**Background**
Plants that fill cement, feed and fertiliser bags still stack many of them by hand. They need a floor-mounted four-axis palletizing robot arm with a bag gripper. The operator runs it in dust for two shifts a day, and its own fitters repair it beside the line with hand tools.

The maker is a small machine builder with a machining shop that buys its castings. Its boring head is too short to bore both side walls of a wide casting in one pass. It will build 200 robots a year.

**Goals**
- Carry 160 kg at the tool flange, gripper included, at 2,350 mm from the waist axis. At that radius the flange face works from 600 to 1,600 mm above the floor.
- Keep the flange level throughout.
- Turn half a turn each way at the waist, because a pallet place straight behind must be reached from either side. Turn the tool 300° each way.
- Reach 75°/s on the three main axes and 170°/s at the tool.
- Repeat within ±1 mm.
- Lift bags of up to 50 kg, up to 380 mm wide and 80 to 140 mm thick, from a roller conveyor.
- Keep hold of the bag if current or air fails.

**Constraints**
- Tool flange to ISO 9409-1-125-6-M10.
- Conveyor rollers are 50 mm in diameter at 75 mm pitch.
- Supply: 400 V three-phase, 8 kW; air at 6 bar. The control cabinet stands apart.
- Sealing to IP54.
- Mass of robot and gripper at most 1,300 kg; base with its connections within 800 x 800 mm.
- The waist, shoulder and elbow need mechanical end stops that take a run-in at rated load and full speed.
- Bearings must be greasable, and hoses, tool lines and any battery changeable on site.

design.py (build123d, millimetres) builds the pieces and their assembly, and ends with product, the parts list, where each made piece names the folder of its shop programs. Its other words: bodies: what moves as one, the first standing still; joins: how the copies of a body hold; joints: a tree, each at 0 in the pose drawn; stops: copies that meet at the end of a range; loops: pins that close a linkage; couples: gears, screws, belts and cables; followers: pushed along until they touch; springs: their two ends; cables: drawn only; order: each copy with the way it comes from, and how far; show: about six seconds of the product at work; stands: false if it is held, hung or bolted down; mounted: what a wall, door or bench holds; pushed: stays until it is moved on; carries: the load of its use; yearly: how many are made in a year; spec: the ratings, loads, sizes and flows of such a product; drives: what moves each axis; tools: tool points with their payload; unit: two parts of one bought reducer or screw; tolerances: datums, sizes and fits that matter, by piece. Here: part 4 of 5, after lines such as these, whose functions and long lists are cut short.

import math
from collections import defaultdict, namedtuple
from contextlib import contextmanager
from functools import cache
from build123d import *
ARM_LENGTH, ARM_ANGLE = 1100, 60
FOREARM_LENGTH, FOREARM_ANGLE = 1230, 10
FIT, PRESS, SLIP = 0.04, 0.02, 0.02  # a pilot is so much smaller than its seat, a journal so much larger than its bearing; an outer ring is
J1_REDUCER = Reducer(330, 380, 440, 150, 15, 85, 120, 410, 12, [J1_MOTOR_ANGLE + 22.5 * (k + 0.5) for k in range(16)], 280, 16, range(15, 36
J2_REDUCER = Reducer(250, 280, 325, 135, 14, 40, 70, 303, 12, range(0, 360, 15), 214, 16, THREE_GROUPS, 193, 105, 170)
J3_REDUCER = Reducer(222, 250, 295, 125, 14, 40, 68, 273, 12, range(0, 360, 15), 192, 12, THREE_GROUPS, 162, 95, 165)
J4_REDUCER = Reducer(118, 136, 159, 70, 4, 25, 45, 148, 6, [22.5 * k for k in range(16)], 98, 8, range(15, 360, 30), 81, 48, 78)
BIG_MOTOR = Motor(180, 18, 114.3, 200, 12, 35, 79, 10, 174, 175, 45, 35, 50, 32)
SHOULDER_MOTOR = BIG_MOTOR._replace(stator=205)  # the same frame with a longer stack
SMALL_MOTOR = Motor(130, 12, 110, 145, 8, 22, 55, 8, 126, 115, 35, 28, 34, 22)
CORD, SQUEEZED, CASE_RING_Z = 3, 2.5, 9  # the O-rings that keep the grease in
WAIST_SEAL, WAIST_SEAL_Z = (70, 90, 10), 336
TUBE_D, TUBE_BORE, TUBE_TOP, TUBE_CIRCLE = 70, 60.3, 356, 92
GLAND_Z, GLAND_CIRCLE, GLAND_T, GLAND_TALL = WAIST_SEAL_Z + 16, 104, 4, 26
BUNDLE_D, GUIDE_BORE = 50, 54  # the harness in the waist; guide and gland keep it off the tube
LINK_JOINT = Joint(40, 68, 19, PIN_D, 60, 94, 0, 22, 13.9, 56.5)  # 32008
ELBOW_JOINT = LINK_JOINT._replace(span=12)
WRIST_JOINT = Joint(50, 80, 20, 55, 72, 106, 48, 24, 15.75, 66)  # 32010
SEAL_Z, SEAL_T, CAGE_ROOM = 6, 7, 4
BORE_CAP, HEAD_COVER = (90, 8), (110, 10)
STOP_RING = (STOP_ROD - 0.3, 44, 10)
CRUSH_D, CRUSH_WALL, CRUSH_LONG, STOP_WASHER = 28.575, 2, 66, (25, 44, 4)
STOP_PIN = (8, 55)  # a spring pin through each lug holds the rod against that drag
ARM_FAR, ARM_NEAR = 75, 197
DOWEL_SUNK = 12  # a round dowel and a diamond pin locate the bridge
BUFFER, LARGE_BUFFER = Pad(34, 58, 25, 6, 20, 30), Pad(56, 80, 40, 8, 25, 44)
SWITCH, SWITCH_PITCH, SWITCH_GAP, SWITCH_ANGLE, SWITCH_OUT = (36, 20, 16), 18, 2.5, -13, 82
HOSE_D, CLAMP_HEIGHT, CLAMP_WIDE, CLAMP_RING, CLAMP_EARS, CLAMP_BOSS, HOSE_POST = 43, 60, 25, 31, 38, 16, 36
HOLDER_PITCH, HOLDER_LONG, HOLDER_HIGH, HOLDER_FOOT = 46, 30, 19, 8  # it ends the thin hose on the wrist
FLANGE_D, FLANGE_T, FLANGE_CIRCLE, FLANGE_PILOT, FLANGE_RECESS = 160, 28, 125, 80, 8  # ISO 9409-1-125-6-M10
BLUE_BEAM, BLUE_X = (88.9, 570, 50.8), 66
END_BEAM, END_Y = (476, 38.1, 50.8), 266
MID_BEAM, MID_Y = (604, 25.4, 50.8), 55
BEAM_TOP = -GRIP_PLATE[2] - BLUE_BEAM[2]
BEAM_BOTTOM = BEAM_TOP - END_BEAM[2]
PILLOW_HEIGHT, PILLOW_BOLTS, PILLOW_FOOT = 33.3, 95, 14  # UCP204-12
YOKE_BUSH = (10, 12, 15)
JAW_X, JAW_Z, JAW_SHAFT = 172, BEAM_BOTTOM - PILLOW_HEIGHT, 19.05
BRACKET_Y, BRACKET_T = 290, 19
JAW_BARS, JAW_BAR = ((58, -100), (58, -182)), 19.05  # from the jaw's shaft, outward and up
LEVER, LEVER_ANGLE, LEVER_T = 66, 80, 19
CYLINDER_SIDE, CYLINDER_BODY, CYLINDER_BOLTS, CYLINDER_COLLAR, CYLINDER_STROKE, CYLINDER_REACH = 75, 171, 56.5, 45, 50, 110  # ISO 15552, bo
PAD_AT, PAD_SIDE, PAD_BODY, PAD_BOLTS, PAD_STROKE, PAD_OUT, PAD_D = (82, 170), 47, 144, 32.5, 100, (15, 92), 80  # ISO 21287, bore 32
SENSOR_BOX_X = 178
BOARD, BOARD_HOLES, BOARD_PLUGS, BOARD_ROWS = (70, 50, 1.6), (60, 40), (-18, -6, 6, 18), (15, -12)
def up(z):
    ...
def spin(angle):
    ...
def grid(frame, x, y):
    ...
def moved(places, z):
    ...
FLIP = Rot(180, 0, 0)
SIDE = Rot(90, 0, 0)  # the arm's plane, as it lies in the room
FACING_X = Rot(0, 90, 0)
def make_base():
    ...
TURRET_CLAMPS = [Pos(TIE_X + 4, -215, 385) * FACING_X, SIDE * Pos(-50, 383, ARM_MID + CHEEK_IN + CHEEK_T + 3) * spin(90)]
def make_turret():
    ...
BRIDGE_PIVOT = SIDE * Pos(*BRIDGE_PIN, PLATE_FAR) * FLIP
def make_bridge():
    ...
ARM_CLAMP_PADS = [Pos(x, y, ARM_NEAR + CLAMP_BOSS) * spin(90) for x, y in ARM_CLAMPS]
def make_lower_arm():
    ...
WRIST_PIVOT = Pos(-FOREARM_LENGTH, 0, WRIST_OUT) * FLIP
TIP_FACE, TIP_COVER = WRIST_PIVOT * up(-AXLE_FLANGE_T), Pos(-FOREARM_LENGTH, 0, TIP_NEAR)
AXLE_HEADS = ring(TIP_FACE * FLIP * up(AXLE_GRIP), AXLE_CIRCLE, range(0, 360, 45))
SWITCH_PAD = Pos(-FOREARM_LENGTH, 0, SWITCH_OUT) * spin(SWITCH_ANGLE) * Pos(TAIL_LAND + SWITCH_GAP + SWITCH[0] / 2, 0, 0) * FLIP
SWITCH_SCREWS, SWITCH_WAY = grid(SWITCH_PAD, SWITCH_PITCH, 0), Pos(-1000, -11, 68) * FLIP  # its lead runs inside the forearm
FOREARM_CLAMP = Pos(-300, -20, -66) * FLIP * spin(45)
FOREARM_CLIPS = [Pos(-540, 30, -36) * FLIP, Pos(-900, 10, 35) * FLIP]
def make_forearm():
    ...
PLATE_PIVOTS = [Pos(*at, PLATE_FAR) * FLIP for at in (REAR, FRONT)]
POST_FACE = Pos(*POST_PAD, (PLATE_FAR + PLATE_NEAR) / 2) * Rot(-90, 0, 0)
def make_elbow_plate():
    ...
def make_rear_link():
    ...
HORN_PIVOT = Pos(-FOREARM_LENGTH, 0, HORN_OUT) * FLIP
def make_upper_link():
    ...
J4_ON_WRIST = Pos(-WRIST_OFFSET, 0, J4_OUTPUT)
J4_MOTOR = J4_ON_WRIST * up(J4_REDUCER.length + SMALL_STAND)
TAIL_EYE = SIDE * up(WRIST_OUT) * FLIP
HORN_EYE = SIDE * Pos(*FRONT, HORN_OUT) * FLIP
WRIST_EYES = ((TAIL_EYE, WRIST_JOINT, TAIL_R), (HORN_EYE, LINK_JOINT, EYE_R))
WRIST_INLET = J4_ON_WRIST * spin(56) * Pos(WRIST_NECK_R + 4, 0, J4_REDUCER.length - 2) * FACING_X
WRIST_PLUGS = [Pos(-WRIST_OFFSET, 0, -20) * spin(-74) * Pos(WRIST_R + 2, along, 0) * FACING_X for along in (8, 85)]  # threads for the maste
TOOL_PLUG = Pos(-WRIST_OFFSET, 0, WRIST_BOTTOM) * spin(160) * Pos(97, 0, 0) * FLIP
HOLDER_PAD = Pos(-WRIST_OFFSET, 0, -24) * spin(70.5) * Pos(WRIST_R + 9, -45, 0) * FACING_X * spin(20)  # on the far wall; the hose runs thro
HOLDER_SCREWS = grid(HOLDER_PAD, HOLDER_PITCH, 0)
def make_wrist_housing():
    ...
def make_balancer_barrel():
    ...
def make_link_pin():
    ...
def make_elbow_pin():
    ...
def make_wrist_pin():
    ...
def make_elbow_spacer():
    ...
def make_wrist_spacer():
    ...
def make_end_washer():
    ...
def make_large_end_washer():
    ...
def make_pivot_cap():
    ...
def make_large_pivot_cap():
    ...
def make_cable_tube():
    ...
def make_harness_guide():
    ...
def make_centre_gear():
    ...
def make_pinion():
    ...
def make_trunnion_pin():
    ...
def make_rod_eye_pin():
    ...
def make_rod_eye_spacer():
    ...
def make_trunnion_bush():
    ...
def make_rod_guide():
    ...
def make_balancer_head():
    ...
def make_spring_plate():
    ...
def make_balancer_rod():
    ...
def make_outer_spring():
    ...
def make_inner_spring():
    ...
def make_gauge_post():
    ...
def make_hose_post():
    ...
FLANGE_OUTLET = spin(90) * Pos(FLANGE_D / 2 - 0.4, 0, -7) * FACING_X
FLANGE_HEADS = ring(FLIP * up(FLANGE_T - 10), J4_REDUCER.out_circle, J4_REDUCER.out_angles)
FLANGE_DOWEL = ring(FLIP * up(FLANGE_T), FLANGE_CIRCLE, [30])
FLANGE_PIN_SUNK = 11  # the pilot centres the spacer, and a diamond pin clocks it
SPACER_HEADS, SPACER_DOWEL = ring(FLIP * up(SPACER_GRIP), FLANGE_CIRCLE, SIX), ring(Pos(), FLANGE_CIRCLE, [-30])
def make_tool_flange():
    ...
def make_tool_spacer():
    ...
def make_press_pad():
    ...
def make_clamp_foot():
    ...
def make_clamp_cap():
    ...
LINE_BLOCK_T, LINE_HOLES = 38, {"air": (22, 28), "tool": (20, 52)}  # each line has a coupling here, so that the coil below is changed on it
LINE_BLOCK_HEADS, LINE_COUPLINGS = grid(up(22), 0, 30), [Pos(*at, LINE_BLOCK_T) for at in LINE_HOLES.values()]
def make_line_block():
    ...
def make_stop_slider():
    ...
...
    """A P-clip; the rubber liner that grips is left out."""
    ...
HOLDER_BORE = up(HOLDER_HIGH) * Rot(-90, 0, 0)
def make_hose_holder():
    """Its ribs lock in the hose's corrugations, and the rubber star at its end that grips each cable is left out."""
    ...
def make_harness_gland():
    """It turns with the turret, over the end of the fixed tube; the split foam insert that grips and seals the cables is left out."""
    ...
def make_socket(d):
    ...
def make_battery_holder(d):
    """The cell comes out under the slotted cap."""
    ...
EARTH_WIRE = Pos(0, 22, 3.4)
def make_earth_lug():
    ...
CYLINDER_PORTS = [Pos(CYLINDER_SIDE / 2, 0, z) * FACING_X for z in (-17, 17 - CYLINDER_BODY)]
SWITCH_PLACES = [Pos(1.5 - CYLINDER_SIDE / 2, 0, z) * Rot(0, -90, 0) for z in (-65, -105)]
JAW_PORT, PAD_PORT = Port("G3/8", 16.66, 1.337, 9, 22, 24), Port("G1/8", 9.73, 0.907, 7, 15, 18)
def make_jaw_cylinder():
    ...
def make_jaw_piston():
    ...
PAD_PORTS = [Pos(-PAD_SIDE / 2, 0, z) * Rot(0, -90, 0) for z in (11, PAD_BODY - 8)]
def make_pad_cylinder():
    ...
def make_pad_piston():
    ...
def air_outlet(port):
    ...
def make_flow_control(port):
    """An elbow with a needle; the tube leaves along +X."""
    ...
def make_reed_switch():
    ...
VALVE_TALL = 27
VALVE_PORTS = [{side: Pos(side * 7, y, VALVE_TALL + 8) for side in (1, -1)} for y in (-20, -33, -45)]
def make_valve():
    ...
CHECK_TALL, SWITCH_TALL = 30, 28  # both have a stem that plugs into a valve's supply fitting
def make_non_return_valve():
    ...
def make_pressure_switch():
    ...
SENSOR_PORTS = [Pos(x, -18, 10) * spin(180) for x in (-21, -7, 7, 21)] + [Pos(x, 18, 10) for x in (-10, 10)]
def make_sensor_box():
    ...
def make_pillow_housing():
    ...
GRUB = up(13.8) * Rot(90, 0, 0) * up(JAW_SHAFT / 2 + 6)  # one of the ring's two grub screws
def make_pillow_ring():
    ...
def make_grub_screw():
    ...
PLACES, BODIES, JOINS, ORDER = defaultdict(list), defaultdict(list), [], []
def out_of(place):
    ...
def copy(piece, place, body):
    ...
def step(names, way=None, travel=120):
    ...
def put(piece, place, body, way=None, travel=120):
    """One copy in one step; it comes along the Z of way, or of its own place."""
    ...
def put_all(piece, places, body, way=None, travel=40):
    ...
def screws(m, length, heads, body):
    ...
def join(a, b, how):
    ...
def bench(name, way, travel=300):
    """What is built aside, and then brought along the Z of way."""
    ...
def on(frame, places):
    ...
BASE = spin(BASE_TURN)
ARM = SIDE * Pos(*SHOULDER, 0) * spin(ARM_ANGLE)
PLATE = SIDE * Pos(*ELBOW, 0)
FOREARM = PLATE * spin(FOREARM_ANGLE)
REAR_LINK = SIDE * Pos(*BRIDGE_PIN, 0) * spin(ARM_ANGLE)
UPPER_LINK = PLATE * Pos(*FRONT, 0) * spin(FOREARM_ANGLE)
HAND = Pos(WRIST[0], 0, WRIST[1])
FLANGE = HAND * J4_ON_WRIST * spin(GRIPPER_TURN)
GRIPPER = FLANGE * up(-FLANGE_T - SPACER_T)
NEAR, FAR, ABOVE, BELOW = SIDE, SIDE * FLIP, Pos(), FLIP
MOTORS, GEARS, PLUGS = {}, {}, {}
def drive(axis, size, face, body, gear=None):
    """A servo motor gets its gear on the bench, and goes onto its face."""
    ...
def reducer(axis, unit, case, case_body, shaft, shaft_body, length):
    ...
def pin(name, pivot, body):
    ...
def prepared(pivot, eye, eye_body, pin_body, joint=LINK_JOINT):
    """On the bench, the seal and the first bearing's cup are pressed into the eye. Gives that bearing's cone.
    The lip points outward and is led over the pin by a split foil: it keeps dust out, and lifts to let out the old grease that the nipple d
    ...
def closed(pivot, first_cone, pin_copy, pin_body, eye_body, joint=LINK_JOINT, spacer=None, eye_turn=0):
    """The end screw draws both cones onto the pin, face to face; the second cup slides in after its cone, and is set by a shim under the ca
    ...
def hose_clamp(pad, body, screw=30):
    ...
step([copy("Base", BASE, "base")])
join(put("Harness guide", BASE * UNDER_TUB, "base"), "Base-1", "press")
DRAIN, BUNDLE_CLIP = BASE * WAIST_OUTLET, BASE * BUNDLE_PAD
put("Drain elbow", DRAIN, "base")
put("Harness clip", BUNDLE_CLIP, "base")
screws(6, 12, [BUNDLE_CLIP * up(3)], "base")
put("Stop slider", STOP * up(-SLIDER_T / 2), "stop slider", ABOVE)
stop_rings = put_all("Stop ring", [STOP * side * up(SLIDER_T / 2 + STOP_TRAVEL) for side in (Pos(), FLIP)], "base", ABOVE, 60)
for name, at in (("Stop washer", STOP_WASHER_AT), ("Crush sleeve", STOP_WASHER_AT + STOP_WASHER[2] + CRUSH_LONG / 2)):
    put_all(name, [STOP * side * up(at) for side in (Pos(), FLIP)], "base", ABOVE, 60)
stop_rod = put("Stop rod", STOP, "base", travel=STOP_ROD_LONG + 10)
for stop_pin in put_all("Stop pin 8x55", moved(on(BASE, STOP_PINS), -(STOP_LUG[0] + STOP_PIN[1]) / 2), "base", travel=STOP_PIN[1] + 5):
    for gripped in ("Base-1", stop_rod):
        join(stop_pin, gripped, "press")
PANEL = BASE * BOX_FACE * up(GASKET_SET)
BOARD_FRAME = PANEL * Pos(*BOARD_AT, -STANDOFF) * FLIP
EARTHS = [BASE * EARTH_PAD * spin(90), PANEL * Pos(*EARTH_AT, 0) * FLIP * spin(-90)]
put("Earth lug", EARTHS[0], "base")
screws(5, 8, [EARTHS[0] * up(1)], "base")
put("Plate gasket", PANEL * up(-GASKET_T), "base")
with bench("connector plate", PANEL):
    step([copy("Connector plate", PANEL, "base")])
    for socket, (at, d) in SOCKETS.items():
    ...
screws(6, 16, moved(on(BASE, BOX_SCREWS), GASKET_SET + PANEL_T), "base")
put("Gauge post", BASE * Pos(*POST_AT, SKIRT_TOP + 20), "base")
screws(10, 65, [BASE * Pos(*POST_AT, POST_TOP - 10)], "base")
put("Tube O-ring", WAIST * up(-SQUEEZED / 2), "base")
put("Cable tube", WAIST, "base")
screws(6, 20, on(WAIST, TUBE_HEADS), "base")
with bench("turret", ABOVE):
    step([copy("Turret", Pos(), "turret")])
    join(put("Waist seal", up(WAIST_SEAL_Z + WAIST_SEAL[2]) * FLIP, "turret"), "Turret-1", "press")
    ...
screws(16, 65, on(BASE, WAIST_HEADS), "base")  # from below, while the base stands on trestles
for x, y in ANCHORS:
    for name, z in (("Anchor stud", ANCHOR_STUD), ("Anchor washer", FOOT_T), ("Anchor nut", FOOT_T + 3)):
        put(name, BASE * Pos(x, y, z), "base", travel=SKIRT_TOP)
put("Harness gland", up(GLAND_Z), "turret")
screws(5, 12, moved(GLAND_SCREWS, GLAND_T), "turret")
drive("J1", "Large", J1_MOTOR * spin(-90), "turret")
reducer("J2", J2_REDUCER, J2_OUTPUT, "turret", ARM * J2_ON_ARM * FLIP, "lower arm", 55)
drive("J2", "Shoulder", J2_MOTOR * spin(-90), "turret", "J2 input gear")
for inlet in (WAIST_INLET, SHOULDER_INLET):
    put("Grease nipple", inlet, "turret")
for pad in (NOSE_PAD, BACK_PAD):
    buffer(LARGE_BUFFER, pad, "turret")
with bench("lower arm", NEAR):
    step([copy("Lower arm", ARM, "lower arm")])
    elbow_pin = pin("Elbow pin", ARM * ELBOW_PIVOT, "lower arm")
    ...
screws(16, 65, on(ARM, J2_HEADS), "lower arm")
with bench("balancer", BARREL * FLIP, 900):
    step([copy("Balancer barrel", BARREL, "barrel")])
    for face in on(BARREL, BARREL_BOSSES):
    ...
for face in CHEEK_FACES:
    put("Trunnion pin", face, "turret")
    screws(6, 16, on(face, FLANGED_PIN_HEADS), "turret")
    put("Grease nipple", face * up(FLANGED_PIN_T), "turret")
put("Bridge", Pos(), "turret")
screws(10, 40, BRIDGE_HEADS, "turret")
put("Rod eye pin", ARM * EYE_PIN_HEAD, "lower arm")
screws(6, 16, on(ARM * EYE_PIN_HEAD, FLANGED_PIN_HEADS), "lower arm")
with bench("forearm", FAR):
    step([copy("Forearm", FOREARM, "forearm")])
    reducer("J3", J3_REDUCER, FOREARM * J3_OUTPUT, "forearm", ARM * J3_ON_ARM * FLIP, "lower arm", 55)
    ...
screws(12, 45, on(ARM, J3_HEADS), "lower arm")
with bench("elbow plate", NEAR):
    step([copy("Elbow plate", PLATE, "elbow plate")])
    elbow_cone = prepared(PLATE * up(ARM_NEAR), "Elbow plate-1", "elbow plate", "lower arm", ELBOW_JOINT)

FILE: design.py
closed(PLATE * up(ARM_NEAR), elbow_cone, elbow_pin, "lower arm", "elbow plate", ELBOW_JOINT, "Elbow spacer")
REAR_PIVOTS = ((BRIDGE_PIVOT, "turret"), (PLATE * PLATE_PIVOTS[0], "elbow plate"))
rear_pins = [pin("Link pin", pivot, body) for pivot, body in REAR_PIVOTS]
with bench("rear link", FAR):
    step([copy("Rear link", REAR_LINK, "rear link")])
    rear_cones = [prepared(pivot, "Rear link-1", "rear link", body) for pivot, body in REAR_PIVOTS]
for (pivot, body), rear_cone, rear_pin in zip(REAR_PIVOTS, rear_cones, rear_pins):
    closed(pivot, rear_cone, rear_pin, body, "rear link", eye_turn=-ARM_ANGLE)

# ---------------------------------------------------------------- wrist and the second parallelogram
with bench("wrist", FAR):
    step([copy("Wrist housing", HAND, "wrist")])
    tail_cone, horn_cone = (prepared(HAND * eye, "Wrist housing-1", "wrist", body, joint) for (eye, joint, _), body in zip(WRIST_EYES, ("forearm", "upper link")))
    closed(HAND * TAIL_EYE, tail_cone, put("Wrist pin", FOREARM * WRIST_PIVOT, "forearm", NEAR), "forearm", "wrist", WRIST_JOINT, "Wrist spacer")
    reducer("J4", J4_REDUCER, HAND * J4_ON_WRIST, "wrist", FLANGE, "gripper", 35)
    drive("J4", "Small", HAND * J4_MOTOR * spin(-90), "wrist", "J4 input gear")
    put("Grease nipple", HAND * WRIST_INLET, "wrist")
    screws(8, 10, on(HAND, WRIST_PLUGS), "wrist")
    put("Line block", HAND * TOOL_PLUG, "wrist")
    screws(5, 30, on(HAND * TOOL_PLUG, LINE_BLOCK_HEADS), "wrist")
    for name, place in zip(("Tool air coupling", "Tool cable coupling"), LINE_COUPLINGS):
        put(name, HAND * TOOL_PLUG * place, "wrist")
screws(10, 50, on(FOREARM, AXLE_HEADS), "forearm")
join(put("Bore cap", FOREARM * TIP_COVER * up(-BORE_CAP[1]), "forearm"), "Forearm-1", "press")
FRONT_PIVOT = PLATE * PLATE_PIVOTS[1]
with bench("upper link", UPPER_LINK * Rot(-90, 0, 0)):
    step([copy("Upper link", UPPER_LINK, "upper link")])
    front_cone = prepared(FRONT_PIVOT, "Upper link-1", "upper link", "elbow plate")
closed(FRONT_PIVOT, front_cone, pin("Link pin", FRONT_PIVOT, "elbow plate"), "elbow plate", "upper link", eye_turn=-FOREARM_ANGLE)
closed(HAND * HORN_EYE, horn_cone, pin("Link pin", UPPER_LINK * HORN_PIVOT, "upper link"), "upper link", "wrist")

# ---------------------------------------------------------------- flange and gripper
put("Tool flange", FLANGE, "gripper", BELOW)

screws(8, 35, on(FLANGE, FLANGE_HEADS), "gripper")
put("Grease plug", FLANGE * FLANGE_OUTLET, "gripper")
join(put("Diamond pin 10x24", FLANGE * FLANGE_DOWEL[0] * up(-FLANGE_PIN_SUNK) * spin(90), "gripper"), "Tool flange-1", "press")
put("Tool spacer", FLANGE * up(-FLANGE_T), "gripper", BELOW)
screws(10, 30, on(FLANGE * up(-FLANGE_T), SPACER_HEADS), "gripper")
put("Gripper plate", GRIPPER * up(-GRIP_T), "gripper", BELOW)
screws(10, 20, on(GRIPPER * up(-GRIP_T), GRIP_HEADS), "gripper")
LINE_CLIP_PLACE = GRIPPER * Pos(BLUE_X, 0, -GRIP_T) * LINE_CLIP_SCREW
SIDES = {"right": GRIPPER, "left": GRIPPER * spin(180)}
PILLOWS = (MID_Y, -MID_Y, END_Y, -END_Y)  # the inner two take the cylinder's thrust beside the lever
JAWS, CYLINDERS, PADS, VALVES, AIR = {}, {}, {}, {}, defaultdict(list)


def flow_controls(name, size, ports, turn, body, key):
    for port in ports:
        put(f"{name} flow control", port * spin(turn), body)
        AIR[key].append(port * spin(turn) * air_outlet(size))


def jaw_drive(side, frame):
    """The cylinder, pinned to the lever on the jaw's shaft, and the shaft's four bearings."""
    jaw, case, piston = f"{side} jaw", f"{side} cylinder", f"{side} piston"
    axis = JAWS[side] = frame * Pos(JAW_X, 0, JAW_Z) * SIDE
    lever = axis * spin(LEVER_ANGLE - 90) * up(-LEVER_Y - LEVER_T)
    shaft = step([copy("Jaw shaft", axis, jaw)])[0]
    lever_copy = put("Jaw lever", lever, jaw, axis * FLIP, SHAFT_HALF)
    cross_pin = put("Cross pin 6x35", lever * LEVER_CROSS_PIN * up(-36.5), jaw)
    for gripped in (lever_copy, shaft):
        join(cross_pin, gripped, "press")
    front = CYLINDERS[side] = frame * Pos(CYLINDER_X, 0, CYLINDER_Z) * Rot(0, -90, 0)
    eye = front * up(CYLINDER_REACH)
    with bench(case, axis):
        step([copy("Jaw cylinder", front, case), copy("Jaw piston", front, piston)])
        put("Cylinder yoke", front, case)
        screws(8, 25, on(front, YOKE_HEADS), case)
        put("Thin nut M16", eye * up(-SMALL_ROD_END.length - 8), piston)
        step([copy("Jaw rod end", eye, piston), copy("Jaw rod end ball", eye, jaw)], front)
        flow_controls("Jaw", JAW_PORT, on(front, CYLINDER_PORTS), 0, case, case)
        for switch in on(front, SWITCH_PLACES):
            put("Reed switch", switch, case)
            screws(3, 10, [switch * up(7)], case)
    put("Shoulder screw 16x25", axis * Pos(*LEVER_PIN, 25 - LEVER_Y), jaw)
    for y in PILLOWS:
        inner = axis * up(y) * Rot(0, 180 if y in (END_Y, -MID_Y) else 0, 0)
        step([copy("Pillow block", frame * Pos(JAW_X, -y, BEAM_BOTTOM) * FLIP, "gripper"), copy("Pillow block ring", inner, jaw)], axis if y > 0 else axis * FLIP, SHAFT_HALF)
        put("Grub screw", inner * GRUB, jaw)


def fingers(side, frame):
    """The bank of fingers on its two bars, between two brackets that are clamped to the shaft."""
    jaw, axis = f"{side} jaw", JAWS[side]
    for end, z in ((axis, BRACKET_Y), (axis * FLIP, -BRACKET_Y - BRACKET_T)):
        bracket, lock = put("Jaw bracket", axis * up(z), jaw, end), put("Locking assembly", end * up(BRACKET_Y), jaw)
        for gripped in (bracket, BODIES[jaw][0]):
            join(lock, gripped, "clamp")
    with bench(f"{side} fingers", frame * FACING_X):
        step([copy("Finger bank", axis, jaw)])
        put_all("Finger bar", [axis * Pos(x - JAW_BAR / 2, z, 0) * Rot(0, -90, 0) * spin(90) for x, z in JAW_BARS], jaw, frame * FACING_X)
        put_all("Countersunk screw M6x25", on(axis, COMB_HEADS), jaw)
    for end in (Pos(), FLIP):
        screws(8, 35, [axis * Pos(*at, 0) * end * up(BRACKET_Y + BRACKET_T) for at in JAW_BARS], jaw)


with bench("gripper", BELOW):
    with bench("frame", ABOVE):
        step([copy("Blue beam", frame * Pos(BLUE_X, 0, -GRIP_T), "gripper") for frame in SIDES.values()])
        for beam, y in (("End beam", END_Y), ("Middle beam", MID_Y)):
            step([copy(beam, frame * Pos(0, y, BEAM_TOP), "gripper") for frame in SIDES.values()], BELOW)
        for k, frame in enumerate(SIDES.values(), 1):
            screws(8, 10, on(frame * Pos(0, END_Y, BEAM_TOP), GUIDE_SCREWS), "gripper")
            for bore in on(frame * Pos(0, MID_Y, BEAM_TOP), MID_BORES):
                join(put("Yoke bush", bore * up(-YOKE_BUSH[2]), "gripper", travel=20), f"Middle beam-{k}", "press")
        screws(8, 50, [frame * Pos(BLUE_X, 0, -GRIP_T) * head for frame in SIDES.values() for head in BLUE_HEADS], "gripper")
    for (side, frame), out in zip(SIDES.items(), PAD_OUT):
        with bench(f"{side} jaw", BELOW):
            jaw_drive(side, frame)
        feet = [place for y in PILLOWS for place in grid(frame * Pos(JAW_X, y, BEAM_BOTTOM - PILLOW_FOOT) * FLIP, PILLOW_BOLTS, 0)]
        put_all("Washer M10", feet, "gripper")
        screws(10, 35, moved(feet, 2), "gripper")
        for trunnion in on(CYLINDERS[side], YOKE_SIDES):
            put("Shoulder screw 10x30", trunnion * up(30 - YOKE_SOCKET), f"{side} cylinder")
        rear = PADS[side] = frame * Pos(*PAD_AT, BEAM_TOP) * FLIP
        with bench(f"{side} pad", BELOW):
            step([copy("Pad cylinder", rear, "gripper"), copy("Pad piston", rear * up(out), f"{side} pad")])
            put("Press pad", rear * up(PAD_BODY + 7 + out) * FLIP, f"{side} pad", BELOW)
            screws(8, 25, [rear * up(PAD_BODY + 7 + out + 12)], f"{side} pad")
            flow_controls("Pad", PAD_PORT, on(rear, PAD_PORTS), 90, "gripper", f"{side} pad")
        screws(6, 30, on(frame * Pos(BLUE_X, 0, -GRIP_T), BLUE_PAD_HEADS), "gripper")
        VALVES[side] = frame * Pos(0, END_Y, BEAM_TOP)
        put("Solenoid valve", VALVES[side], "gripper")
        screws(4, 35, grid(VALVES[side] * up(VALVE_TALL), 0, 18), "gripper")
        put("Sensor box", VALVES[side] * Pos(SENSOR_BOX_X, 0, 0), "gripper")
        screws(4, 25, grid(VALVES[side] * Pos(SENSOR_BOX_X, 0, 18), 50, 0), "gripper")
    AIR_INLET, AIR_END = VALVES["right"] * VALVE_PORTS[0][1], VALVES["left"] * VALVE_PORTS[0][-1]
    join(put("Non-return valve", AIR_INLET, "gripper"), "Solenoid valve-1", "press")
    join(put("Pressure switch", AIR_END, "gripper"), "Solenoid valve-2", "press")
    put("Line clip", LINE_CLIP_PLACE, "gripper")
    screws(6, 12, [LINE_CLIP_PLACE * up(3)], "gripper")
    for side, frame in SIDES.items():
        fingers(side, frame)
put_all("Screw M8x30", on(GRIPPER * up(-GRIP_T), GRIP_BEAM_SCREWS), "gripper", travel=50)

# ---------------------------------------------------------------- hose clamps
POSTS = {"elbow plate": PLATE * POST_FACE * up(-2), "forearm": FOREARM * FOREARM_CLAMP}
for body, pad in POSTS.items():
    put("Hose post", pad, body)
CLAMPS = [("turret", TURRET_CLAMPS[0] * spin(180)), ("turret", TURRET_CLAMPS[1]), *[("lower arm", ARM * pad * spin(180)) for pad in ARM_CLAMP_PADS],
          *[(body, pad * up(HOSE_POST)) for body, pad in POSTS.items()]]
for body, pad in CLAMPS:
    hose_clamp(pad, body, 65 if body in POSTS else 30)
CLIPS = [FOREARM * clip * spin(90) for clip in FOREARM_CLIPS]
put_all("Hose clip", CLIPS, "forearm")
screws(6, 12, moved(CLIPS, 3), "forearm")
put("Hose holder", HAND * HOLDER_PAD, "wrist")
screws(6, 20, moved(on(HAND, HOLDER_SCREWS), HOLDER_FOOT), "wrist")


# ================================================================ hose, cables and air lines
def point(frame, x=0, y=0, z=0):
    return (frame * Pos(x, y, z)).position


def way_through(*stations):
    """Stations are (body, point) or (body, point, direction); an open direction lies between the chords on both sides."""
    points = [Vector(s[1]) for s in stations]
    way = []
    for k, station in enumerate(stations):
        chords = [(b - a).normalized() for a, b in zip(points[max(k - 1, 0):k + 1], points[max(k - 1, 0) + 1:k + 2])]
        way.append((station[0], points[k], (Vector(station[2]) if len(station) > 2 else sum(chords, Vector())).normalized()))
    return way


def via(body, frame, *rows):
    """Stations in a frame: x, y, z, and a direction after them where it matters."""
    return [(body, point(frame, *row[:3]), *([point(frame, *row[3:]) - frame.position] if row[3:] else [])) for row in rows]


def beside(way, a, b, across=(0, 1, 0)):
    """The same way for one core of a bundle that doesn't twist, a and b off its middle; a is measured across, at the start."""
    before, out = way[0][2], []
    across = (Vector(across) - before * before.dot(Vector(across))).normalized()
    for body, at, along in way:
        across, before = across - (before + along) * across.dot(along) / (1 + before.dot(along)), along
        out.append((body, at + across * a + along.cross(across) * b, along))
    return out


def cable(d, finish, *stations):
    return {"d": d, "finish": finish, "through": [[body, [round(v, 1) for v in at], [round(v, 3) for v in along]] for body, at, along in way_through(*stations)]}


def in_clamp(k):
    body, pad = CLAMPS[k]
    return body, point(pad, z=CLAMP_HEIGHT), pad.y_axis.direction


def into(body, place):
    """The last station of a cable that ends in the plug whose mouth looks along the place's Y."""
    return body, place.position, -place.y_axis.direction


def out_from(body, place):
    return body, place.position, place.y_axis.direction


ROOM, BLACK, EARTH = Pos(), "black plastic", "green plastic"
HOSE = way_through(
    *via("turret", ROOM, (304, -165, 385, 0, -1, 0)), in_clamp(0), *via("turret", ROOM, (304, -250, 385, 0, -1, 0), (260, -356, 385, -1, -1, 0), (154, -400, 385, -1, 0, 0)), in_clamp(1), *via("turret", ROOM, (-250, -400, 384, -1, 0, 0.05)),
    *via("lower arm", ROOM, (-451, -346, 546, -0.15, 0.35, 1), (-345, -280, 741, 1, 0.15, 0.6)), in_clamp(2), in_clamp(3), *via("lower arm", ROOM, (93, -336, 1503, -0.18, -0.47, 0.87)),
    *via("elbow plate", ROOM, (31, -440, 1699, -0.25, -0.06, 0.97), (3, -426, 1783, -0.34, 0.4, 0.85)), in_clamp(4),
    # 1220 of hose hang in a loop between the posts on elbow plate and forearm
    *via("elbow plate", ROOM, (68, -49, 1990, 0.34, 0.88, 0.33), (156, 170, 2044, 0.27, 0.96, 0)), *via("forearm", ROOM, (158, 364, 1931, -0.25, 0.33, -0.89), (36, 269, 1687, -0.52, -0.61, -0.6)), in_clamp(5),
    *via(*CLAMPS[5], (0, 20, CLAMP_HEIGHT, 0, 1, 0)))
THIN = way_through(
    *via("forearm", FOREARM, (-392, -42, -130, -1, 0.3, 0.7), (-540, 3, -51.6, -1, 0, 0), (-720, -6, -28), (-900, -17, 19.4, -1, 0, 0), (-912, -17, 20, -1, 0, 0.1)),
    *via("wrist", HAND, (76, 7, -63, -1, 0.6, -0.35), (6, 52, -72, -1, 0.6, 0.1)), *via("wrist", HAND * HOLDER_PAD * HOLDER_BORE, *[(0, 0, z, 0, 0, 1) for z in (-HOLDER_LONG / 2 - 4, HOLDER_LONG / 2)]))
# From its clip the harness lies in a loose half turn under the tub, so that 1 m of it shares the waist's twist
HARNESS_LAY, HARNESS_MIDDLE = (1, -1.2, 1), (6.5, 4)  # in the waist the bundle has the cables of J1 and J2 too, on one side
WAIST_WAY = way_through(*beside(way_through(
    *via("base", BASE, (190, -150, 62, -0.9, -0.42, -0.1)), *via("base", BUNDLE_CLIP * clip_loop(BUNDLE_D), (0, 0, 0, 0, 0, -1)),
    *via("base", BASE, (-140, -160, 36, -0.75, 0.66, 0), (-210, 0, 32, 0, 1, 0), (-140, 95, 32, 1, 0, 0), (-52, 56, 34, 0.68, -0.73, 0), (0, 0, 105, 0, 0, 1)),
    *via("turret", ROOM, (0, 0, GLAND_Z + GLAND_TALL - 2, 0, 0, 1))), *[-v for v in HARNESS_MIDDLE], HARNESS_LAY))
ARM_WAY = way_through(*WAIST_WAY, *via("turret", ROOM, (80, -4, 448, 1, 0, 0.1), (215, -6, 456, 1, 0, -0.05), (298, -75, 405, 0.2, -1, -0.5)), *HOSE)
CORES = {  # diameter, and place in the bundle
    "J1 power": (14, 21, -6), "J1 encoder": (7, 13, 22), "J2 power": (14, 19, 11), "J2 encoder": (7, 1, 24), "J3 power": (14, -9.5, 0), "J3 encoder": (7, -4, -11),
    "J4 power": (9, 5, -4), "J4 encoder": (7, -3, 11.5), "air": (8, 5, 7.5), "tool": (7, 13, 2), "switch": (5, 4, -13.5)}
THIN_CORES = {"J4 power": (0, -5.5), "J4 encoder": (-7, 2.5), "air": (0, 7), "tool": (7, 2.5)}


def from_base(name, way):
    """From its socket on the connector plate, along a bundle's way."""
    (x, y), barrel = SOCKETS["Air coupling" if name == "air" else "Power socket" if "power" in name else "Signal socket"]
    _, a, b = CORES[name]
    return [("base", point(PANEL, x + a * barrel / 90, y + b * barrel / 90, PANEL_T - 18), -PANEL.z_axis.direction), *beside(way, a, b, HARNESS_LAY)]


def to_wrist(name):
    return [*from_base(name, ARM_WAY), *beside(THIN, *THIN_CORES[name])]


def harness(name, *stations):
    return cable(CORES[name][0], BLACK, *stations)


COIL_AT, COIL_R, COIL_PITCH, COIL_TURNS = (-186, 140, -122), 28, 18, 5


def down_to_block(name, side):
    """Round the wrist, to its coupling in the line block."""
    return [*via("wrist", HAND, (-184, 128 - 1.5 * side, -4), (-236, 120 - side, 6 + side)), *via("wrist", HAND * TOOL_PLUG * Pos(*LINE_HOLES[name], 0), (0, 0, 0, 0, 0, 1), (0, 0, LINE_BLOCK_T - 10, 0, 0, 1))]


def down_to_gripper(name, side):
    """From the coupling, down a coil that gives the slack for a turn of J4 each way, and into a clip on the gripper."""
    top = HAND * Pos(*COIL_AT) * up(side)
    coil_way = [station for k in range(6 * COIL_TURNS + 1) for station in via("wrist" if k < 3 * COIL_TURNS else "gripper", top * spin(-60 * k), (0, COIL_R, -COIL_PITCH * k / 6, 1, 0, -0.1))]
    return [*via("wrist", HAND * TOOL_PLUG * Pos(*LINE_HOLES[name], 0), (0, 0, LINE_BLOCK_T + COUPLING_TALL, 0, 0, 1)),
            *via("wrist", HAND * up(side), (-256, 142, -152, 0.9, 0.7, 0.4)), *coil_way, *via("gripper", GRIPPER * up(side), (38, 215, 6)),
            *via("gripper", LINE_CLIP_PLACE * clip_loop(TOOL_LINES), *[(0, 0.9 * side, z, 0, 0, 1) for z in (-10, 10)])]


CABLES = [
    cable(HOSE_D, BLACK, *HOSE), cable(THIN_HOSE, BLACK, *THIN),
    harness("J1 power", *from_base("J1 power", WAIST_WAY), *via("turret", ROOM, (14, 42, 480), (50, 46, 590), (125, 84, 620, 0.8, 0.6, 0), (187, 136, 575, 0.1, 0.9, -1)), into("turret", PLUGS["J1"][0])),
    harness("J1 encoder", *from_base("J1 encoder", WAIST_WAY), *via("turret", ROOM, (-4, 34, 490), (34, 58, 625), (104, 112, 656), (120, 150, 632, 0, 0.6, -1)), into("turret", PLUGS["J1"][1])),
    harness("J2 power", *from_base("J2 power", WAIST_WAY), *via("turret", ROOM, (-36, 40, 475), (-120, 76, 578), (-165, 184, 640)), into("turret", PLUGS["J2"][0])),
    harness("J2 encoder", *from_base("J2 encoder", WAIST_WAY), *via("turret", ROOM, (-50, 28, 488), (-128, 70, 620), (-185, 272, 668)), into("turret", PLUGS["J2"][1])),
    harness("J3 power", *from_base("J3 power", ARM_WAY), *via("forearm", FOREARM, (-412, -42, -230, -0.3, 0.5, -1), (-335, 8, -310, 1, 0.1, 0)), into("forearm", PLUGS["J3"][0])),
    harness("J3 encoder", *from_base("J3 encoder", ARM_WAY), *via("forearm", FOREARM, (-424, -34, -215, -0.4, 0.5, -1), (-340, 6, -330, 1, 0.1, -0.2)), into("forearm", PLUGS["J3"][1])),
    harness("J4 power", *to_wrist("J4 power"), *via("wrist", HAND, (-161, 129, 31, 0, -0.1, 1), (-98, 82, 82, 1, -0.8, -0.1), (-77, 21, 53, -0.5, -1, -0.4)), into("wrist", PLUGS["J4"][0])),
    harness("J4 encoder", *to_wrist("J4 encoder"), *via("wrist", HAND, (-166, 110, 32, 0.1, -0.5, 1), (-100, 47, 96, 0.3, -1, 0.7)), into("wrist", PLUGS["J4"][1])),
    harness("switch", *from_base("switch", ARM_WAY), *via("forearm", FOREARM, (-366, -26, -112, -0.7, 0.7, 0.8), (-400, 36, -42, -0.6, 0.3, 1), (-620, 30, 32), (-890, 4, 86), (-965, -8, 104, -1, -0.1, 0)),
            *via("forearm", FOREARM * SWITCH_WAY, (0, 0, -11, 0, 0, 1), (0, 0, 0, 0, 0, 1)), *via("forearm", FOREARM, (-1026, -17, 44, -1, -0.4, 0), (-1076, -30, 66, -1, 0, 0.4)), *via("forearm", FOREARM * SWITCH_PAD, (SWITCH[0] / 2 + 8, 0, SWITCH[2] / 2, -1, 0, 0))),
    harness("air", *to_wrist("air"), *down_to_block("air", 4.5)), harness("tool", *to_wrist("tool"), *down_to_block("tool", -4.5)),
    harness("air", *down_to_gripper("air", 4.5), *via("gripper", GRIPPER, (134, 282, 0, 0, 1, 0.2), (95, 312, 16, -1, 0, 0.2), (30, 266, 30, -0.7, -0.6, 0)), into("gripper", AIR_INLET * up(CHECK_TALL) * SIDE)),
    harness("tool", *down_to_gripper("tool", -4.5), *via("gripper", GRIPPER, (121, 262, -12, 0.7, 1, 0.2), (150, 328, -31, 0.8, 0.2, -1)), into("gripper", VALVES["right"] * Pos(SENSOR_BOX_X, 0, 0) * SENSOR_PORTS[4])),
    cable(3, "red plastic", *via("base", PANEL * Pos(*SOCKETS["Battery holder"][0], PANEL_T), (0, 0, -48, 0, 0, -1), (0, 24, -66, 0, 1, 0)), *via("base", BOARD_FRAME, (0, BOARD_ROWS[0], BOARD[2] + 7, 0, 0, -1))),
    cable(4.5, EARTH, *via("base", PANEL, (-103, 6, PANEL_T - 18, 0, 0, -1), (-100, 10, -45, 0.5, 0.4, -1), (-68, 49, -79, 0.5, 1, -0.4)), into("base", EARTHS[0] * EARTH_WIRE)),
    cable(4.5, EARTH, *via("base", PANEL, (-98, 13, PANEL_T - 18, 0, 0, -1), (-78, 20, -36, 1, 0.2, 0), (-48, 36, -18, 0.2, 0.8, 0.6)), into("base", EARTHS[1] * EARTH_WIRE)),
    *[cable(3, "red plastic", *via("base", BOARD_FRAME, (x, BOARD_ROWS[1], BOARD[2] + 7, 0, 0, 1), (x - 20, BOARD_ROWS[1], 32 + k * 4, -1, 0, 0)),
            *via("base", PANEL, (-2, 22 + 4 * k, -42, -1, 0, 0), (-22, 22 + 4 * k, PANEL_T - 18, 0, 0, 1))) for k, x in enumerate(BOARD_PLUGS)]]


PAD_TUBES = {"right": ([(12, 30, -46, 0, 1, 0), (14, 82, -72, 0.2, 1, -0.3)], [(6, 50, -56, 0, 1, 0), (20, 92, -110, 0.2, 0, -1), (34, 100, -165, 0.1, 0.1, -1)]),
             "left": ([(9, -102, -49, 0.2, 1, -0.4), (-4, -73, -72, -1, 0.4, -0.6), (-46, -92, -82, -0.5, -1, 0.3)], [(-14, -96, -95, 0, 0, -1), (-32, -102, -165, -0.1, -0.1, -1)])}


def gripper_lines(side, frame):
    """The far valve works both jaws and the near one both pads; each box takes its side's valve and reed switches, and the near one the pressure switch too."""
    s, case = (1 if side == "right" else -1), f"{side} cylinder"
    box = VALVES[side] * Pos(SENSOR_BOX_X, 0, 0)
    lines = []
    for k, (jaw_port, pad_port) in enumerate(zip(AIR[case], AIR[f"{side} pad"])):
        x, y = (frame.inverse() * jaw_port).position.X, END_Y + VALVE_PORTS[k + 1][s].position.Y
        lines.append(cable(6, BLACK, out_from("gripper", VALVES["right"] * VALVE_PORTS[k + 1][s] * SIDE), *via("gripper", GRIPPER, (s * 35, y - 5, -7, s, -0.3, 0), (s * 115, y - 42, -12), (s * 225, 110 + 8 * k, -40)),
                           *via(case, GRIPPER, (s * (x + 6), 69 + 7 * k, CYLINDER_Z + 67, s, 0, 0.3), (s * (x + 44), 34, CYLINDER_Z + 81, 0, -1, -0.2)), into(case, jaw_port * SIDE)))
        lines.append(cable(6, BLACK, out_from("gripper", VALVES["left"] * VALVE_PORTS[k + 1][-s] * SIDE), *via("gripper", GRIPPER, (s * 7, 27 - y, -8, 0, 1, 0), (s * 8, -140, -37 - 8 * k, 0, 1, -0.4)),
                           *via("gripper", GRIPPER, *PAD_TUBES[side][k]), into("gripper", pad_port * SIDE)))
    for k, switch in enumerate(on(CYLINDERS[side], SWITCH_PLACES)):
        lines.append(cable(3, BLACK, *via(case, switch, (0, 4.5, 3.5, 0, 1, 0)), *via(case, frame, (CYLINDER_X + 40, 50 + 4 * k, CYLINDER_Z - 37)), *via("gripper", frame, (240, 130 + 4 * k, -85), (SENSOR_BOX_X + 7 + 14 * k, 205, -60)), into("gripper", box * SENSOR_PORTS[k + 2])))
    lines.append(cable(3, BLACK, *via("gripper", VALVES[side], (0, -88, 2, 0, 0, -1), (16, -80, -18, 1, 0.6, 0), (110, -66, -14), (156, -60, 4)), into("gripper", box * SENSOR_PORTS[1])))
    return lines


CABLES += [line for side, frame in SIDES.items() for line in gripper_lines(side, frame)]
CABLES += [
    cable(10, "clear", out_from("base", DRAIN * DRAIN_MOUTH * SIDE), *via("base", PANEL * Pos(*SOCKETS["Grease drain"][0], PANEL_T), (0, 0, -18, 0, 0, 1))),
    cable(3, BLACK, out_from("gripper", AIR_END * up(SWITCH_TALL) * SIDE), *via("gripper", VALVES["left"], (8, -30, 78, 1, -0.3, 0), (110, -50, 64, 1, 0, -0.4), (150, -46, 22, 0.4, 0.4, -0.8)),
          into("gripper", VALVES["left"] * Pos(SENSOR_BOX_X, 0, 0) * SENSOR_PORTS[0])),
    cable(8, BLACK, out_from("gripper", VALVES["right"] * VALVE_PORTS[0][-1] * SIDE), *via("gripper", GRIPPER, (-9, 210, 2, -0.1, -1, 0), (-14, 125, -27, 0, -1, -0.1), (-14, -125, -27, 0, -1, 0.1), (-9, -210, 2, 0.1, -1, 0)), into("gripper", VALVES["left"] * VALVE_PORTS[0][1] * SIDE)),
    cable(5, BLACK, out_from("gripper", VALVES["right"] * Pos(SENSOR_BOX_X, 0, 0) * SENSOR_PORTS[5]), *via("gripper", GRIPPER, (162, 310, -60, -1, 0, 0), (-94, 305, -60, -1, 0, 0), (-122, 276, -61, 0, -1, 0), (-122, -284, -61, 0, -1, 0), (-145, -308, -60, -1, 0, 0)),
          into("gripper", VALVES["left"] * Pos(SENSOR_BOX_X, 0, 0) * SENSOR_PORTS[4]))]


def copies(name, piece):
    return [place * piece for place in PLACES[name]]


SCREW_SIZES = sorted(tuple(map(int, name[7:].split("x"))) for name in PLACES if name.startswith("Screw M"))

if __name__ == "__main__":
    assembly = Compound(children=[
        *copies("Base", make_base()),  # Base
        *copies("Harness guide", make_harness_guide()),  # Harness guide
        *copies("Drain elbow", make_drain_elbow()),  # Drain elbow
        *copies("Harness clip", make_clip(BUNDLE_D)),  # Harness clip
        *copies("Stop slider", make_stop_slider()),  # Stop slider
        *copies("Stop ring", make_ring(*STOP_RING)),  # Stop ring
        *copies("Stop washer", make_ring(*STOP_WASHER)),  # Stop washer
        *copies("Crush sleeve", make_crush_sleeve()),  # Crush sleeve
        *copies("Stop rod", make_stop_rod()),  # Stop rod
        *copies("Stop pin 8x55", make_spring_pin(*STOP_PIN)),  # Stop pin 8x55
        *copies("Earth lug", make_earth_lug()),  # Earth lug
        *copies("Plate gasket", make_plate_gasket()),  # Plate gasket
        *copies("Connector plate", make_connector_plate()),  # Connector plate
        *copies("Power socket", make_socket(SOCKETS["Power socket"][1])),  # Power socket
        *copies("Signal socket", make_socket(SOCKETS["Signal socket"][1])),  # Signal socket
        *copies("Air coupling", make_socket(SOCKETS["Air coupling"][1])),  # Air coupling
        *copies("Grease drain", make_socket(SOCKETS["Grease drain"][1])),  # Grease drain
        *copies("Battery holder", make_battery_holder(SOCKETS["Battery holder"][1])),  # Battery holder
        *copies("Standoff", make_standoff()),  # Standoff
        *copies("Battery board", make_battery_board()),  # Battery board
        *copies("Anchor stud", make_anchor_stud()),  # Anchor stud
        *copies("Anchor washer", make_ring(21, 37, 3)),  # Anchor washer
        *copies("Anchor nut", make_nut(20, 30, 18)),  # Anchor nut
        *copies("Gauge post", make_gauge_post()),  # Gauge post
        *copies("Tube O-ring", make_o_ring(TUBE_D)),  # Tube O-ring
        *copies("Cable tube", make_cable_tube()),  # Cable tube
        *copies("J1 reducer case", make_reducer_case(J1_REDUCER)),  # J1 reducer case
        *copies("J1 reducer shaft", make_reducer_shaft(J1_REDUCER, SLEEVE_D + 1, 0)),  # J1 reducer shaft
        *copies("J1 reducer input", make_input_sleeve()),  # J1 reducer input
        *copies("J1 O-ring", make_o_ring(case_ring(J1_REDUCER))),  # J1 O-ring
        *copies("J1 face O-ring", make_o_ring(J1_REDUCER.face_ring)),  # J1 face O-ring
        *copies("Centre gear", make_centre_gear()),  # Centre gear
        *copies("Ball bearing outer ring", make_ball_outer_ring()),  # Ball bearing outer ring
        *copies("Ball bearing inner ring", make_ball_inner_ring()),  # Ball bearing inner ring
        *copies("Turret", make_turret()),  # Turret
        *copies("Waist seal", make_shaft_seal(*WAIST_SEAL)),  # Waist seal
        *copies("Nut M12", make_nut(12, 18, 10.8)),  # Nut M12
        *copies("Harness gland", make_harness_gland()),  # Harness gland
        *copies("Large motor stator", make_motor_stator(BIG_MOTOR)),  # Large motor stator
        *copies("Large motor rotor", make_motor_rotor(BIG_MOTOR)),  # Large motor rotor
        *copies("Large motor brake", make_motor_brake(BIG_MOTOR)),  # Large motor brake
        *copies("Large motor encoder", make_motor_encoder(BIG_MOTOR)),  # Large motor encoder
        *copies("Large motor O-ring", make_o_ring(motor_ring(BIG_MOTOR))),  # Large motor O-ring
        *copies("Pinion", make_pinion()),  # Pinion
        *copies("End washer", make_end_washer()),  # End washer
        *copies("Countersunk screw M10x25", make_countersunk_screw(10, 25)),  # Countersunk screw M10x25
        *copies("J2 reducer case", make_reducer_case(J2_REDUCER)),  # J2 reducer case
        *copies("J2 reducer shaft", make_reducer_shaft(J2_REDUCER, BIG_MOTOR.gear + 1, 40)),  # J2 reducer shaft
        *copies("J2 O-ring", make_o_ring(case_ring(J2_REDUCER))),  # J2 O-ring
        *copies("J2 face O-ring", make_o_ring(J2_REDUCER.face_ring)),  # J2 face O-ring
        *copies("Shoulder motor stator", make_motor_stator(SHOULDER_MOTOR)),  # Shoulder motor stator
        *copies("Shoulder motor rotor", make_motor_rotor(SHOULDER_MOTOR)),  # Shoulder motor rotor
        *copies("Shoulder motor brake", make_motor_brake(SHOULDER_MOTOR)),  # Shoulder motor brake
        *copies("Shoulder motor encoder", make_motor_encoder(SHOULDER_MOTOR)),  # Shoulder motor encoder
        *copies("Shoulder motor O-ring", make_o_ring(motor_ring(SHOULDER_MOTOR))),  # Shoulder motor O-ring
        *copies("J2 input gear", make_input_gear(BIG_MOTOR)),  # J2 input gear
        *copies("Grease nipple", make_grease_nipple()),  # Grease nipple
        *copies("Grease plug", make_grease_plug()),  # Grease plug
        *copies("Large buffer", make_buffer(LARGE_BUFFER)),  # Large buffer
        *copies("Lower arm", make_lower_arm()),  # Lower arm

        *copies("Elbow pin", make_elbow_pin()),  # Elbow pin
        *copies("Head cover", make_bore_cap(*HEAD_COVER)),  # Head cover
        *copies("Rod eye spacer", make_rod_eye_spacer()),  # Rod eye spacer
        *copies("Balancer barrel", make_balancer_barrel()),  # Balancer barrel
        *copies("Trunnion bush", make_trunnion_bush()),  # Trunnion bush
        *copies("Balancer rod", make_balancer_rod()),  # Balancer rod
        *copies("Spring plate", make_spring_plate()),  # Spring plate
        *copies("Locking nut", make_locking_nut()),  # Locking nut
        *copies("Outer spring", make_outer_spring()),  # Outer spring
        *copies("Inner spring", make_inner_spring()),  # Inner spring
        *copies("Balancer head", make_balancer_head()),  # Balancer head
        *copies("Rod guide", make_rod_guide()),  # Rod guide
        *copies("Rod wiper", make_rod_wiper()),  # Rod wiper
        *copies("Thin nut M24", make_nut(24, 36, 12)),  # Thin nut M24
        *copies("Balancer rod end", make_rod_end(BIG_ROD_END)),  # Balancer rod end
        *copies("Balancer rod end ball", make_rod_end_ball(BIG_ROD_END)),  # Balancer rod end ball
        *copies("Barrel cover", make_barrel_cover()),  # Barrel cover
        *copies("Trunnion pin", make_trunnion_pin()),  # Trunnion pin
        *copies("Dowel 6x20", make_dowel(6, 20)),  # Dowel 6x20
        *copies("Diamond pin 6x20", make_diamond_pin(6, 20, DOWEL_SUNK)),  # Diamond pin 6x20
        *copies("Bridge", make_bridge()),  # Bridge
        *copies("Rod eye pin", make_rod_eye_pin()),  # Rod eye pin
        *copies("Forearm", make_forearm()),  # Forearm
        *copies("J3 reducer case", make_reducer_case(J3_REDUCER)),  # J3 reducer case
        *copies("J3 reducer shaft", make_reducer_shaft(J3_REDUCER, BIG_MOTOR.gear + 1, 40)),  # J3 reducer shaft
        *copies("J3 O-ring", make_o_ring(case_ring(J3_REDUCER))),  # J3 O-ring
        *copies("J3 face O-ring", make_o_ring(J3_REDUCER.face_ring)),  # J3 face O-ring
        *copies("J3 input gear", make_input_gear(BIG_MOTOR)),  # J3 input gear
        *copies("Type plate", make_type_plate()),  # Type plate
        *copies("Buffer", make_buffer(BUFFER)),  # Buffer
        *copies("Linkage switch", make_linkage_switch()),  # Linkage switch
        *copies("Elbow plate", make_elbow_plate()),  # Elbow plate
        *copies("Pivot seal", make_shaft_seal(LINK_JOINT.land, LINK_JOINT.abutment, SEAL_T)),  # Pivot seal
        *copies("Taper bearing outer ring", make_taper_outer_ring(LINK_JOINT)),  # Taper bearing outer ring
        *copies("Taper bearing inner ring", make_taper_inner_ring(LINK_JOINT)),  # Taper bearing inner ring
        *copies("Elbow spacer", make_elbow_spacer()),  # Elbow spacer
        *copies("Shim", make_shim(LINK_JOINT)),  # Shim
        *copies("Pivot cap", make_pivot_cap()),  # Pivot cap
        *copies("Link pin", make_link_pin()),  # Link pin
        *copies("Rear link", make_rear_link()),  # Rear link
        *copies("Wrist pin", make_wrist_pin()),  # Wrist pin
        *copies("Large pivot seal", make_shaft_seal(WRIST_JOINT.land, WRIST_JOINT.abutment, SEAL_T)),  # Large pivot seal
        *copies("Large taper bearing outer ring", make_taper_outer_ring(WRIST_JOINT)),  # Large taper bearing outer ring
        *copies("Large taper bearing inner ring", make_taper_inner_ring(WRIST_JOINT)),  # Large taper bearing inner ring
        *copies("Large end washer", make_large_end_washer()),  # Large end washer
        *copies("Large shim", make_shim(WRIST_JOINT)),  # Large shim
        *copies("Large pivot cap", make_large_pivot_cap()),  # Large pivot cap
        *copies("Bore cap", make_bore_cap(*BORE_CAP)),  # Bore cap
        *copies("Wrist housing", make_wrist_housing()),  # Wrist housing
        *copies("J4 reducer case", make_reducer_case(J4_REDUCER)),  # J4 reducer case
        *copies("J4 reducer shaft", make_reducer_shaft(J4_REDUCER, SMALL_MOTOR.gear + 1, 20)),  # J4 reducer shaft
        *copies("J4 O-ring", make_o_ring(case_ring(J4_REDUCER))),  # J4 O-ring
        *copies("J4 face O-ring", make_o_ring(J4_REDUCER.face_ring)),  # J4 face O-ring
        *copies("Small motor stator", make_motor_stator(SMALL_MOTOR)),  # Small motor stator
        *copies("Small motor rotor", make_motor_rotor(SMALL_MOTOR)),  # Small motor rotor
        *copies("Small motor brake", make_motor_brake(SMALL_MOTOR)),  # Small motor brake
        *copies("Small motor encoder", make_motor_encoder(SMALL_MOTOR)),  # Small motor encoder
        *copies("Small motor O-ring", make_o_ring(motor_ring(SMALL_MOTOR))),  # Small motor O-ring
        *copies("J4 input gear", make_input_gear(SMALL_MOTOR)),  # J4 input gear
        *copies("Line block", make_line_block()),  # Line block
        *copies("Tool air coupling", make_line_coupling()),  # Tool air coupling
        *copies("Tool cable coupling", make_line_coupling()),  # Tool cable coupling
        *copies("Wrist spacer", make_wrist_spacer()),  # Wrist spacer
        *copies("Upper link", make_upper_link()),  # Upper link
        *copies("Tool flange", make_tool_flange()),  # Tool flange
        *copies("Diamond pin 10x24", make_diamond_pin(10, 24, FLANGE_PIN_SUNK)),  # Diamond pin 10x24
        *copies("Tool spacer", make_tool_spacer()),  # Tool spacer
        *copies("Gripper plate", make_gripper_plate()),  # Gripper plate
        *copies("Blue beam", make_blue_beam()),  # Blue beam
        *copies("End beam", make_end_beam()),  # End beam
        *copies("Middle beam", make_middle_beam()),  # Middle beam
        *copies("Yoke bush", make_ring(YOKE_BUSH[0] + 0.02, YOKE_BUSH[1] + PRESS, YOKE_BUSH[2])),  # Yoke bush
        *copies("Jaw shaft", make_jaw_shaft()),  # Jaw shaft
        *copies("Jaw lever", make_jaw_lever()),  # Jaw lever
        *copies("Cross pin 6x35", make_dowel(CROSS_PIN, 35)),  # Cross pin 6x35
        *copies("Jaw cylinder", make_jaw_cylinder()),  # Jaw cylinder
        *copies("Jaw piston", make_jaw_piston()),  # Jaw piston
        *copies("Cylinder yoke", make_cylinder_yoke()),  # Cylinder yoke
        *copies("Thin nut M16", make_nut(16, 24, 8)),  # Thin nut M16
        *copies("Jaw rod end", make_rod_end(SMALL_ROD_END)),  # Jaw rod end
        *copies("Jaw rod end ball", make_rod_end_ball(SMALL_ROD_END)),  # Jaw rod end ball
        *copies("Jaw flow control", make_flow_control(JAW_PORT)),  # Jaw flow control
        *copies("Reed switch", make_reed_switch()),  # Reed switch
        *copies("Shoulder screw 16x25", make_shoulder_screw(16, 25, 12, 18)),  # Shoulder screw 16x25
        *copies("Pillow block", make_pillow_housing()),  # Pillow block
        *copies("Pillow block ring", make_pillow_ring()),  # Pillow block ring
        *copies("Grub screw", make_grub_screw()),  # Grub screw
        *copies("Washer M10", make_ring(10.5, 20, 2)),  # Washer M10
        *copies("Shoulder screw 10x30", make_shoulder_screw(10, 30, 8, 13)),  # Shoulder screw 10x30
        *copies("Pad cylinder", make_pad_cylinder()),  # Pad cylinder
        *copies("Pad piston", make_pad_piston()),  # Pad piston
        *copies("Press pad", make_press_pad()),  # Press pad
        *copies("Pad flow control", make_flow_control(PAD_PORT)),  # Pad flow control
        *copies("Solenoid valve", make_valve()),  # Solenoid valve
        *copies("Sensor box", make_sensor_box()),  # Sensor box
        *copies("Non-return valve", make_non_return_valve()),  # Non-return valve
        *copies("Pressure switch", make_pressure_switch()),  # Pressure switch
        *copies("Line clip", make_clip(TOOL_LINES)),  # Line clip
        *copies("Jaw bracket", make_jaw_bracket()),  # Jaw bracket
        *copies("Locking assembly", make_locking_assembly()),  # Locking assembly
        *copies("Finger bank", make_finger_bank()),  # Finger bank
        *copies("Finger bar", make_finger_bar()),  # Finger bar
        *copies("Countersunk screw M6x25", make_countersunk_screw(6, 25)),  # Countersunk screw M6x25
        *copies("Hose post", make_hose_post()),  # Hose post
        *copies("Clamp foot", make_clamp_foot()),  # Clamp foot
        *copies("Clamp cap", make_clamp_cap()),  # Clamp cap
        *copies("Hose clip", make_clip(THIN_HOSE)),  # Hose clip
        *copies("Hose holder", make_hose_holder()),  # Hose holder
        *copies("Screw M3x6", make_cap_screw(3, 6)),  # Screw M3x6
        *copies("Screw M3x10", make_cap_screw(3, 10)),  # Screw M3x10
        *copies("Screw M4x8", make_cap_screw(4, 8)),  # Screw M4x8
        *copies("Screw M4x25", make_cap_screw(4, 25)),  # Screw M4x25
        *copies("Screw M4x35", make_cap_screw(4, 35)),  # Screw M4x35
        *copies("Screw M5x6", make_cap_screw(5, 6)),  # Screw M5x6
        *copies("Screw M5x8", make_cap_screw(5, 8)),  # Screw M5x8
        *copies("Screw M5x12", make_cap_screw(5, 12)),  # Screw M5x12
        *copies("Screw M5x20", make_cap_screw(5, 20)),  # Screw M5x20
        *copies("Screw M5x30", make_cap_screw(5, 30)),  # Screw M5x30
        *copies("Screw M6x10", make_cap_screw(6, 10)),  # Screw M6x10
        *copies("Screw M6x12", make_cap_screw(6, 12)),  # Screw M6x12
        *copies("Screw M6x16", make_cap_screw(6, 16)),  # Screw M6x16
        *copies("Screw M6x20", make_cap_screw(6, 20)),  # Screw M6x20
        *copies("Screw M6x25", make_cap_screw(6, 25)),  # Screw M6x25
        *copies("Screw M6x30", make_cap_screw(6, 30)),  # Screw M6x30
        *copies("Screw M6x35", make_cap_screw(6, 35)),  # Screw M6x35
        *copies("Screw M8x10", make_cap_screw(8, 10)),  # Screw M8x10
        *copies("Screw M8x25", make_cap_screw(8, 25)),  # Screw M8x25
        *copies("Screw M8x30", make_cap_screw(8, 30)),  # Screw M8x30
        *copies("Screw M8x35", make_cap_screw(8, 35)),  # Screw M8x35
        *copies("Screw M8x50", make_cap_screw(8, 50)),  # Screw M8x50
        *copies("Screw M8x65", make_cap_screw(8, 65)),  # Screw M8x65
        *copies("Screw M10x20", make_cap_screw(10, 20)),  # Screw M10x20
        *copies("Screw M10x25", make_cap_screw(10, 25)),  # Screw M10x25
        *copies("Screw M10x30", make_cap_screw(10, 30)),  # Screw M10x30
        *copies("Screw M10x35", make_cap_screw(10, 35)),  # Screw M10x35
        *copies("Screw M10x40", make_cap_screw(10, 40)),  # Screw M10x40
        *copies("Screw M10x50", make_cap_screw(10, 50)),  # Screw M10x50
        *copies("Screw M10x65", make_cap_screw(10, 65)),  # Screw M10x65
        *copies("Screw M12x35", make_cap_screw(12, 35)),  # Screw M12x35
        *copies("Screw M12x45", make_cap_screw(12, 45)),  # Screw M12x45
        *copies("Screw M12x55", make_cap_screw(12, 55)),  # Screw M12x55
        *copies("Screw M12x150", make_cap_screw(12, 150)),  # Screw M12x150
        *copies("Screw M16x65", make_cap_screw(16, 65)),  # Screw M16x65
    ])

PAINT, BLACK_ANODISED, IRON, ALU = "#f6c412 paint", "#16171a anodised", "ductile iron", "aluminium 6061-T6"
CAST_ALU = "aluminium A356"  # the foundry treats it to T6; that step isn't listed


def made(name, material, finish, **more):
    return {name: {"folder": name.lower().replace(" ", "_"), "material": material, "finish": finish, **more}}


def bought(name, what, finish, material, grams, **more):
    return {name: {"bought": what, "finish": finish, "material": material, "grams": grams, **more}}


def o_ring(name, inside):
    return {f"{name} O-ring": {"bought": f"O-ring {inside:g} x {CORD}, NBR 70", "finish": "black rubber", "material": "rubber NBR"}}


def motor_parts(size, what, motor, grams):
    looks = (("stator", "black paint"), ("rotor", "steel"), ("brake", "black paint"), ("encoder", "black plastic"))
    return o_ring(f"{size} motor", motor_ring(motor)) | {f"{size} motor {part}": {"bought": what, "finish": finish, "material": "steel", "grams": g, "threads": threads_of(rotor_cuts(motor)) if part == "rotor" else []} for (part, finish), g in zip(looks, grams)}


def reducer_parts(axis, what, unit, grams, finish="blackened steel"):
    third = "J1 reducer input" if unit is J1_REDUCER else f"{axis} input gear"
    return (bought(f"{axis} reducer case", what, finish, "steel", grams[0])
            | bought(f"{axis} reducer shaft", what, "steel", "steel", grams[1], threads=threads_of(reducer_shaft_cuts(unit)))
            | o_ring(axis, case_ring(unit)) | o_ring(f"{axis} face", unit.face_ring) | bought(third, what, "steel", "steel", grams[2], threads=threads_of(SLEEVE_CUTS) if unit is J1_REDUCER else []))


def rod_end_parts(name, what, size, grams):
    socket = thread(FLIP * up(size.length), rod_thread(size), size.deep, size.pitch)
    return bought(name, what, "zinc steel", "steel", grams[0], threads=[socket]) | bought(f"{name} ball", what, "chrome", "bearing steel 100Cr6", grams[1])


def ports(size, places):
    return [thread(place, size.d, size.deep + 2, size.pitch) for place in places]


def flow_control(name, size, grams):
    return bought(f"{name} flow control", f"one-way flow control elbow {size.name} for 6 mm tube", "black plastic", "brass", grams, threads=[thread(Pos(), size.d, size.deep, size.pitch, True)])


def placed(holes, d):
    return {"features": [{"at": tuple(point(hole, z=-d)), "d": d, "size": "H7", "position": 0.05} for hole in holes]}


def hinge(name, on_body, moves, place, limits=None, **more):
    return {"name": name, "type": "hinge", "on": on_body, "moves": moves, "at": tuple(place.position), "axis": out_of(place), **({"range": limits} if limits else {}), **more}


def slide(name, on_body, moves, place, limits, **more):
    return hinge(name, on_body, moves, place, limits, **more) | {"type": "slide"}


def loop(a, b, place):
    return {"between": [a, b], "at": tuple(place.position), "axis": out_of(place)}


TAPER, LARGE_TAPER, BALL_BEARING = "taper roller bearing 32008, 40 x 68 x 19", "taper roller bearing 32010, 50 x 80 x 20", "deep groove ball bearing 61818, 90 x 115 x 13"
JAW_AIR, PAD_AIR = "ISO 15552 air cylinder 63 x 50, magnetic piston, 1870 N at 6 bar, with end-position lock at the retracted end that holds 2000 N", "ISO 21287 compact air cylinder 32 x 100, 483 N at 6 bar"
PILLOW = "pillow block bearing UCP204-12 with grub screws"
SCREW_LOOKS = {(6, 20): PAINT, (12, 150): PAINT, (16, 65): PAINT, (6, 16): "zinc steel", (8, 10): "zinc steel"}
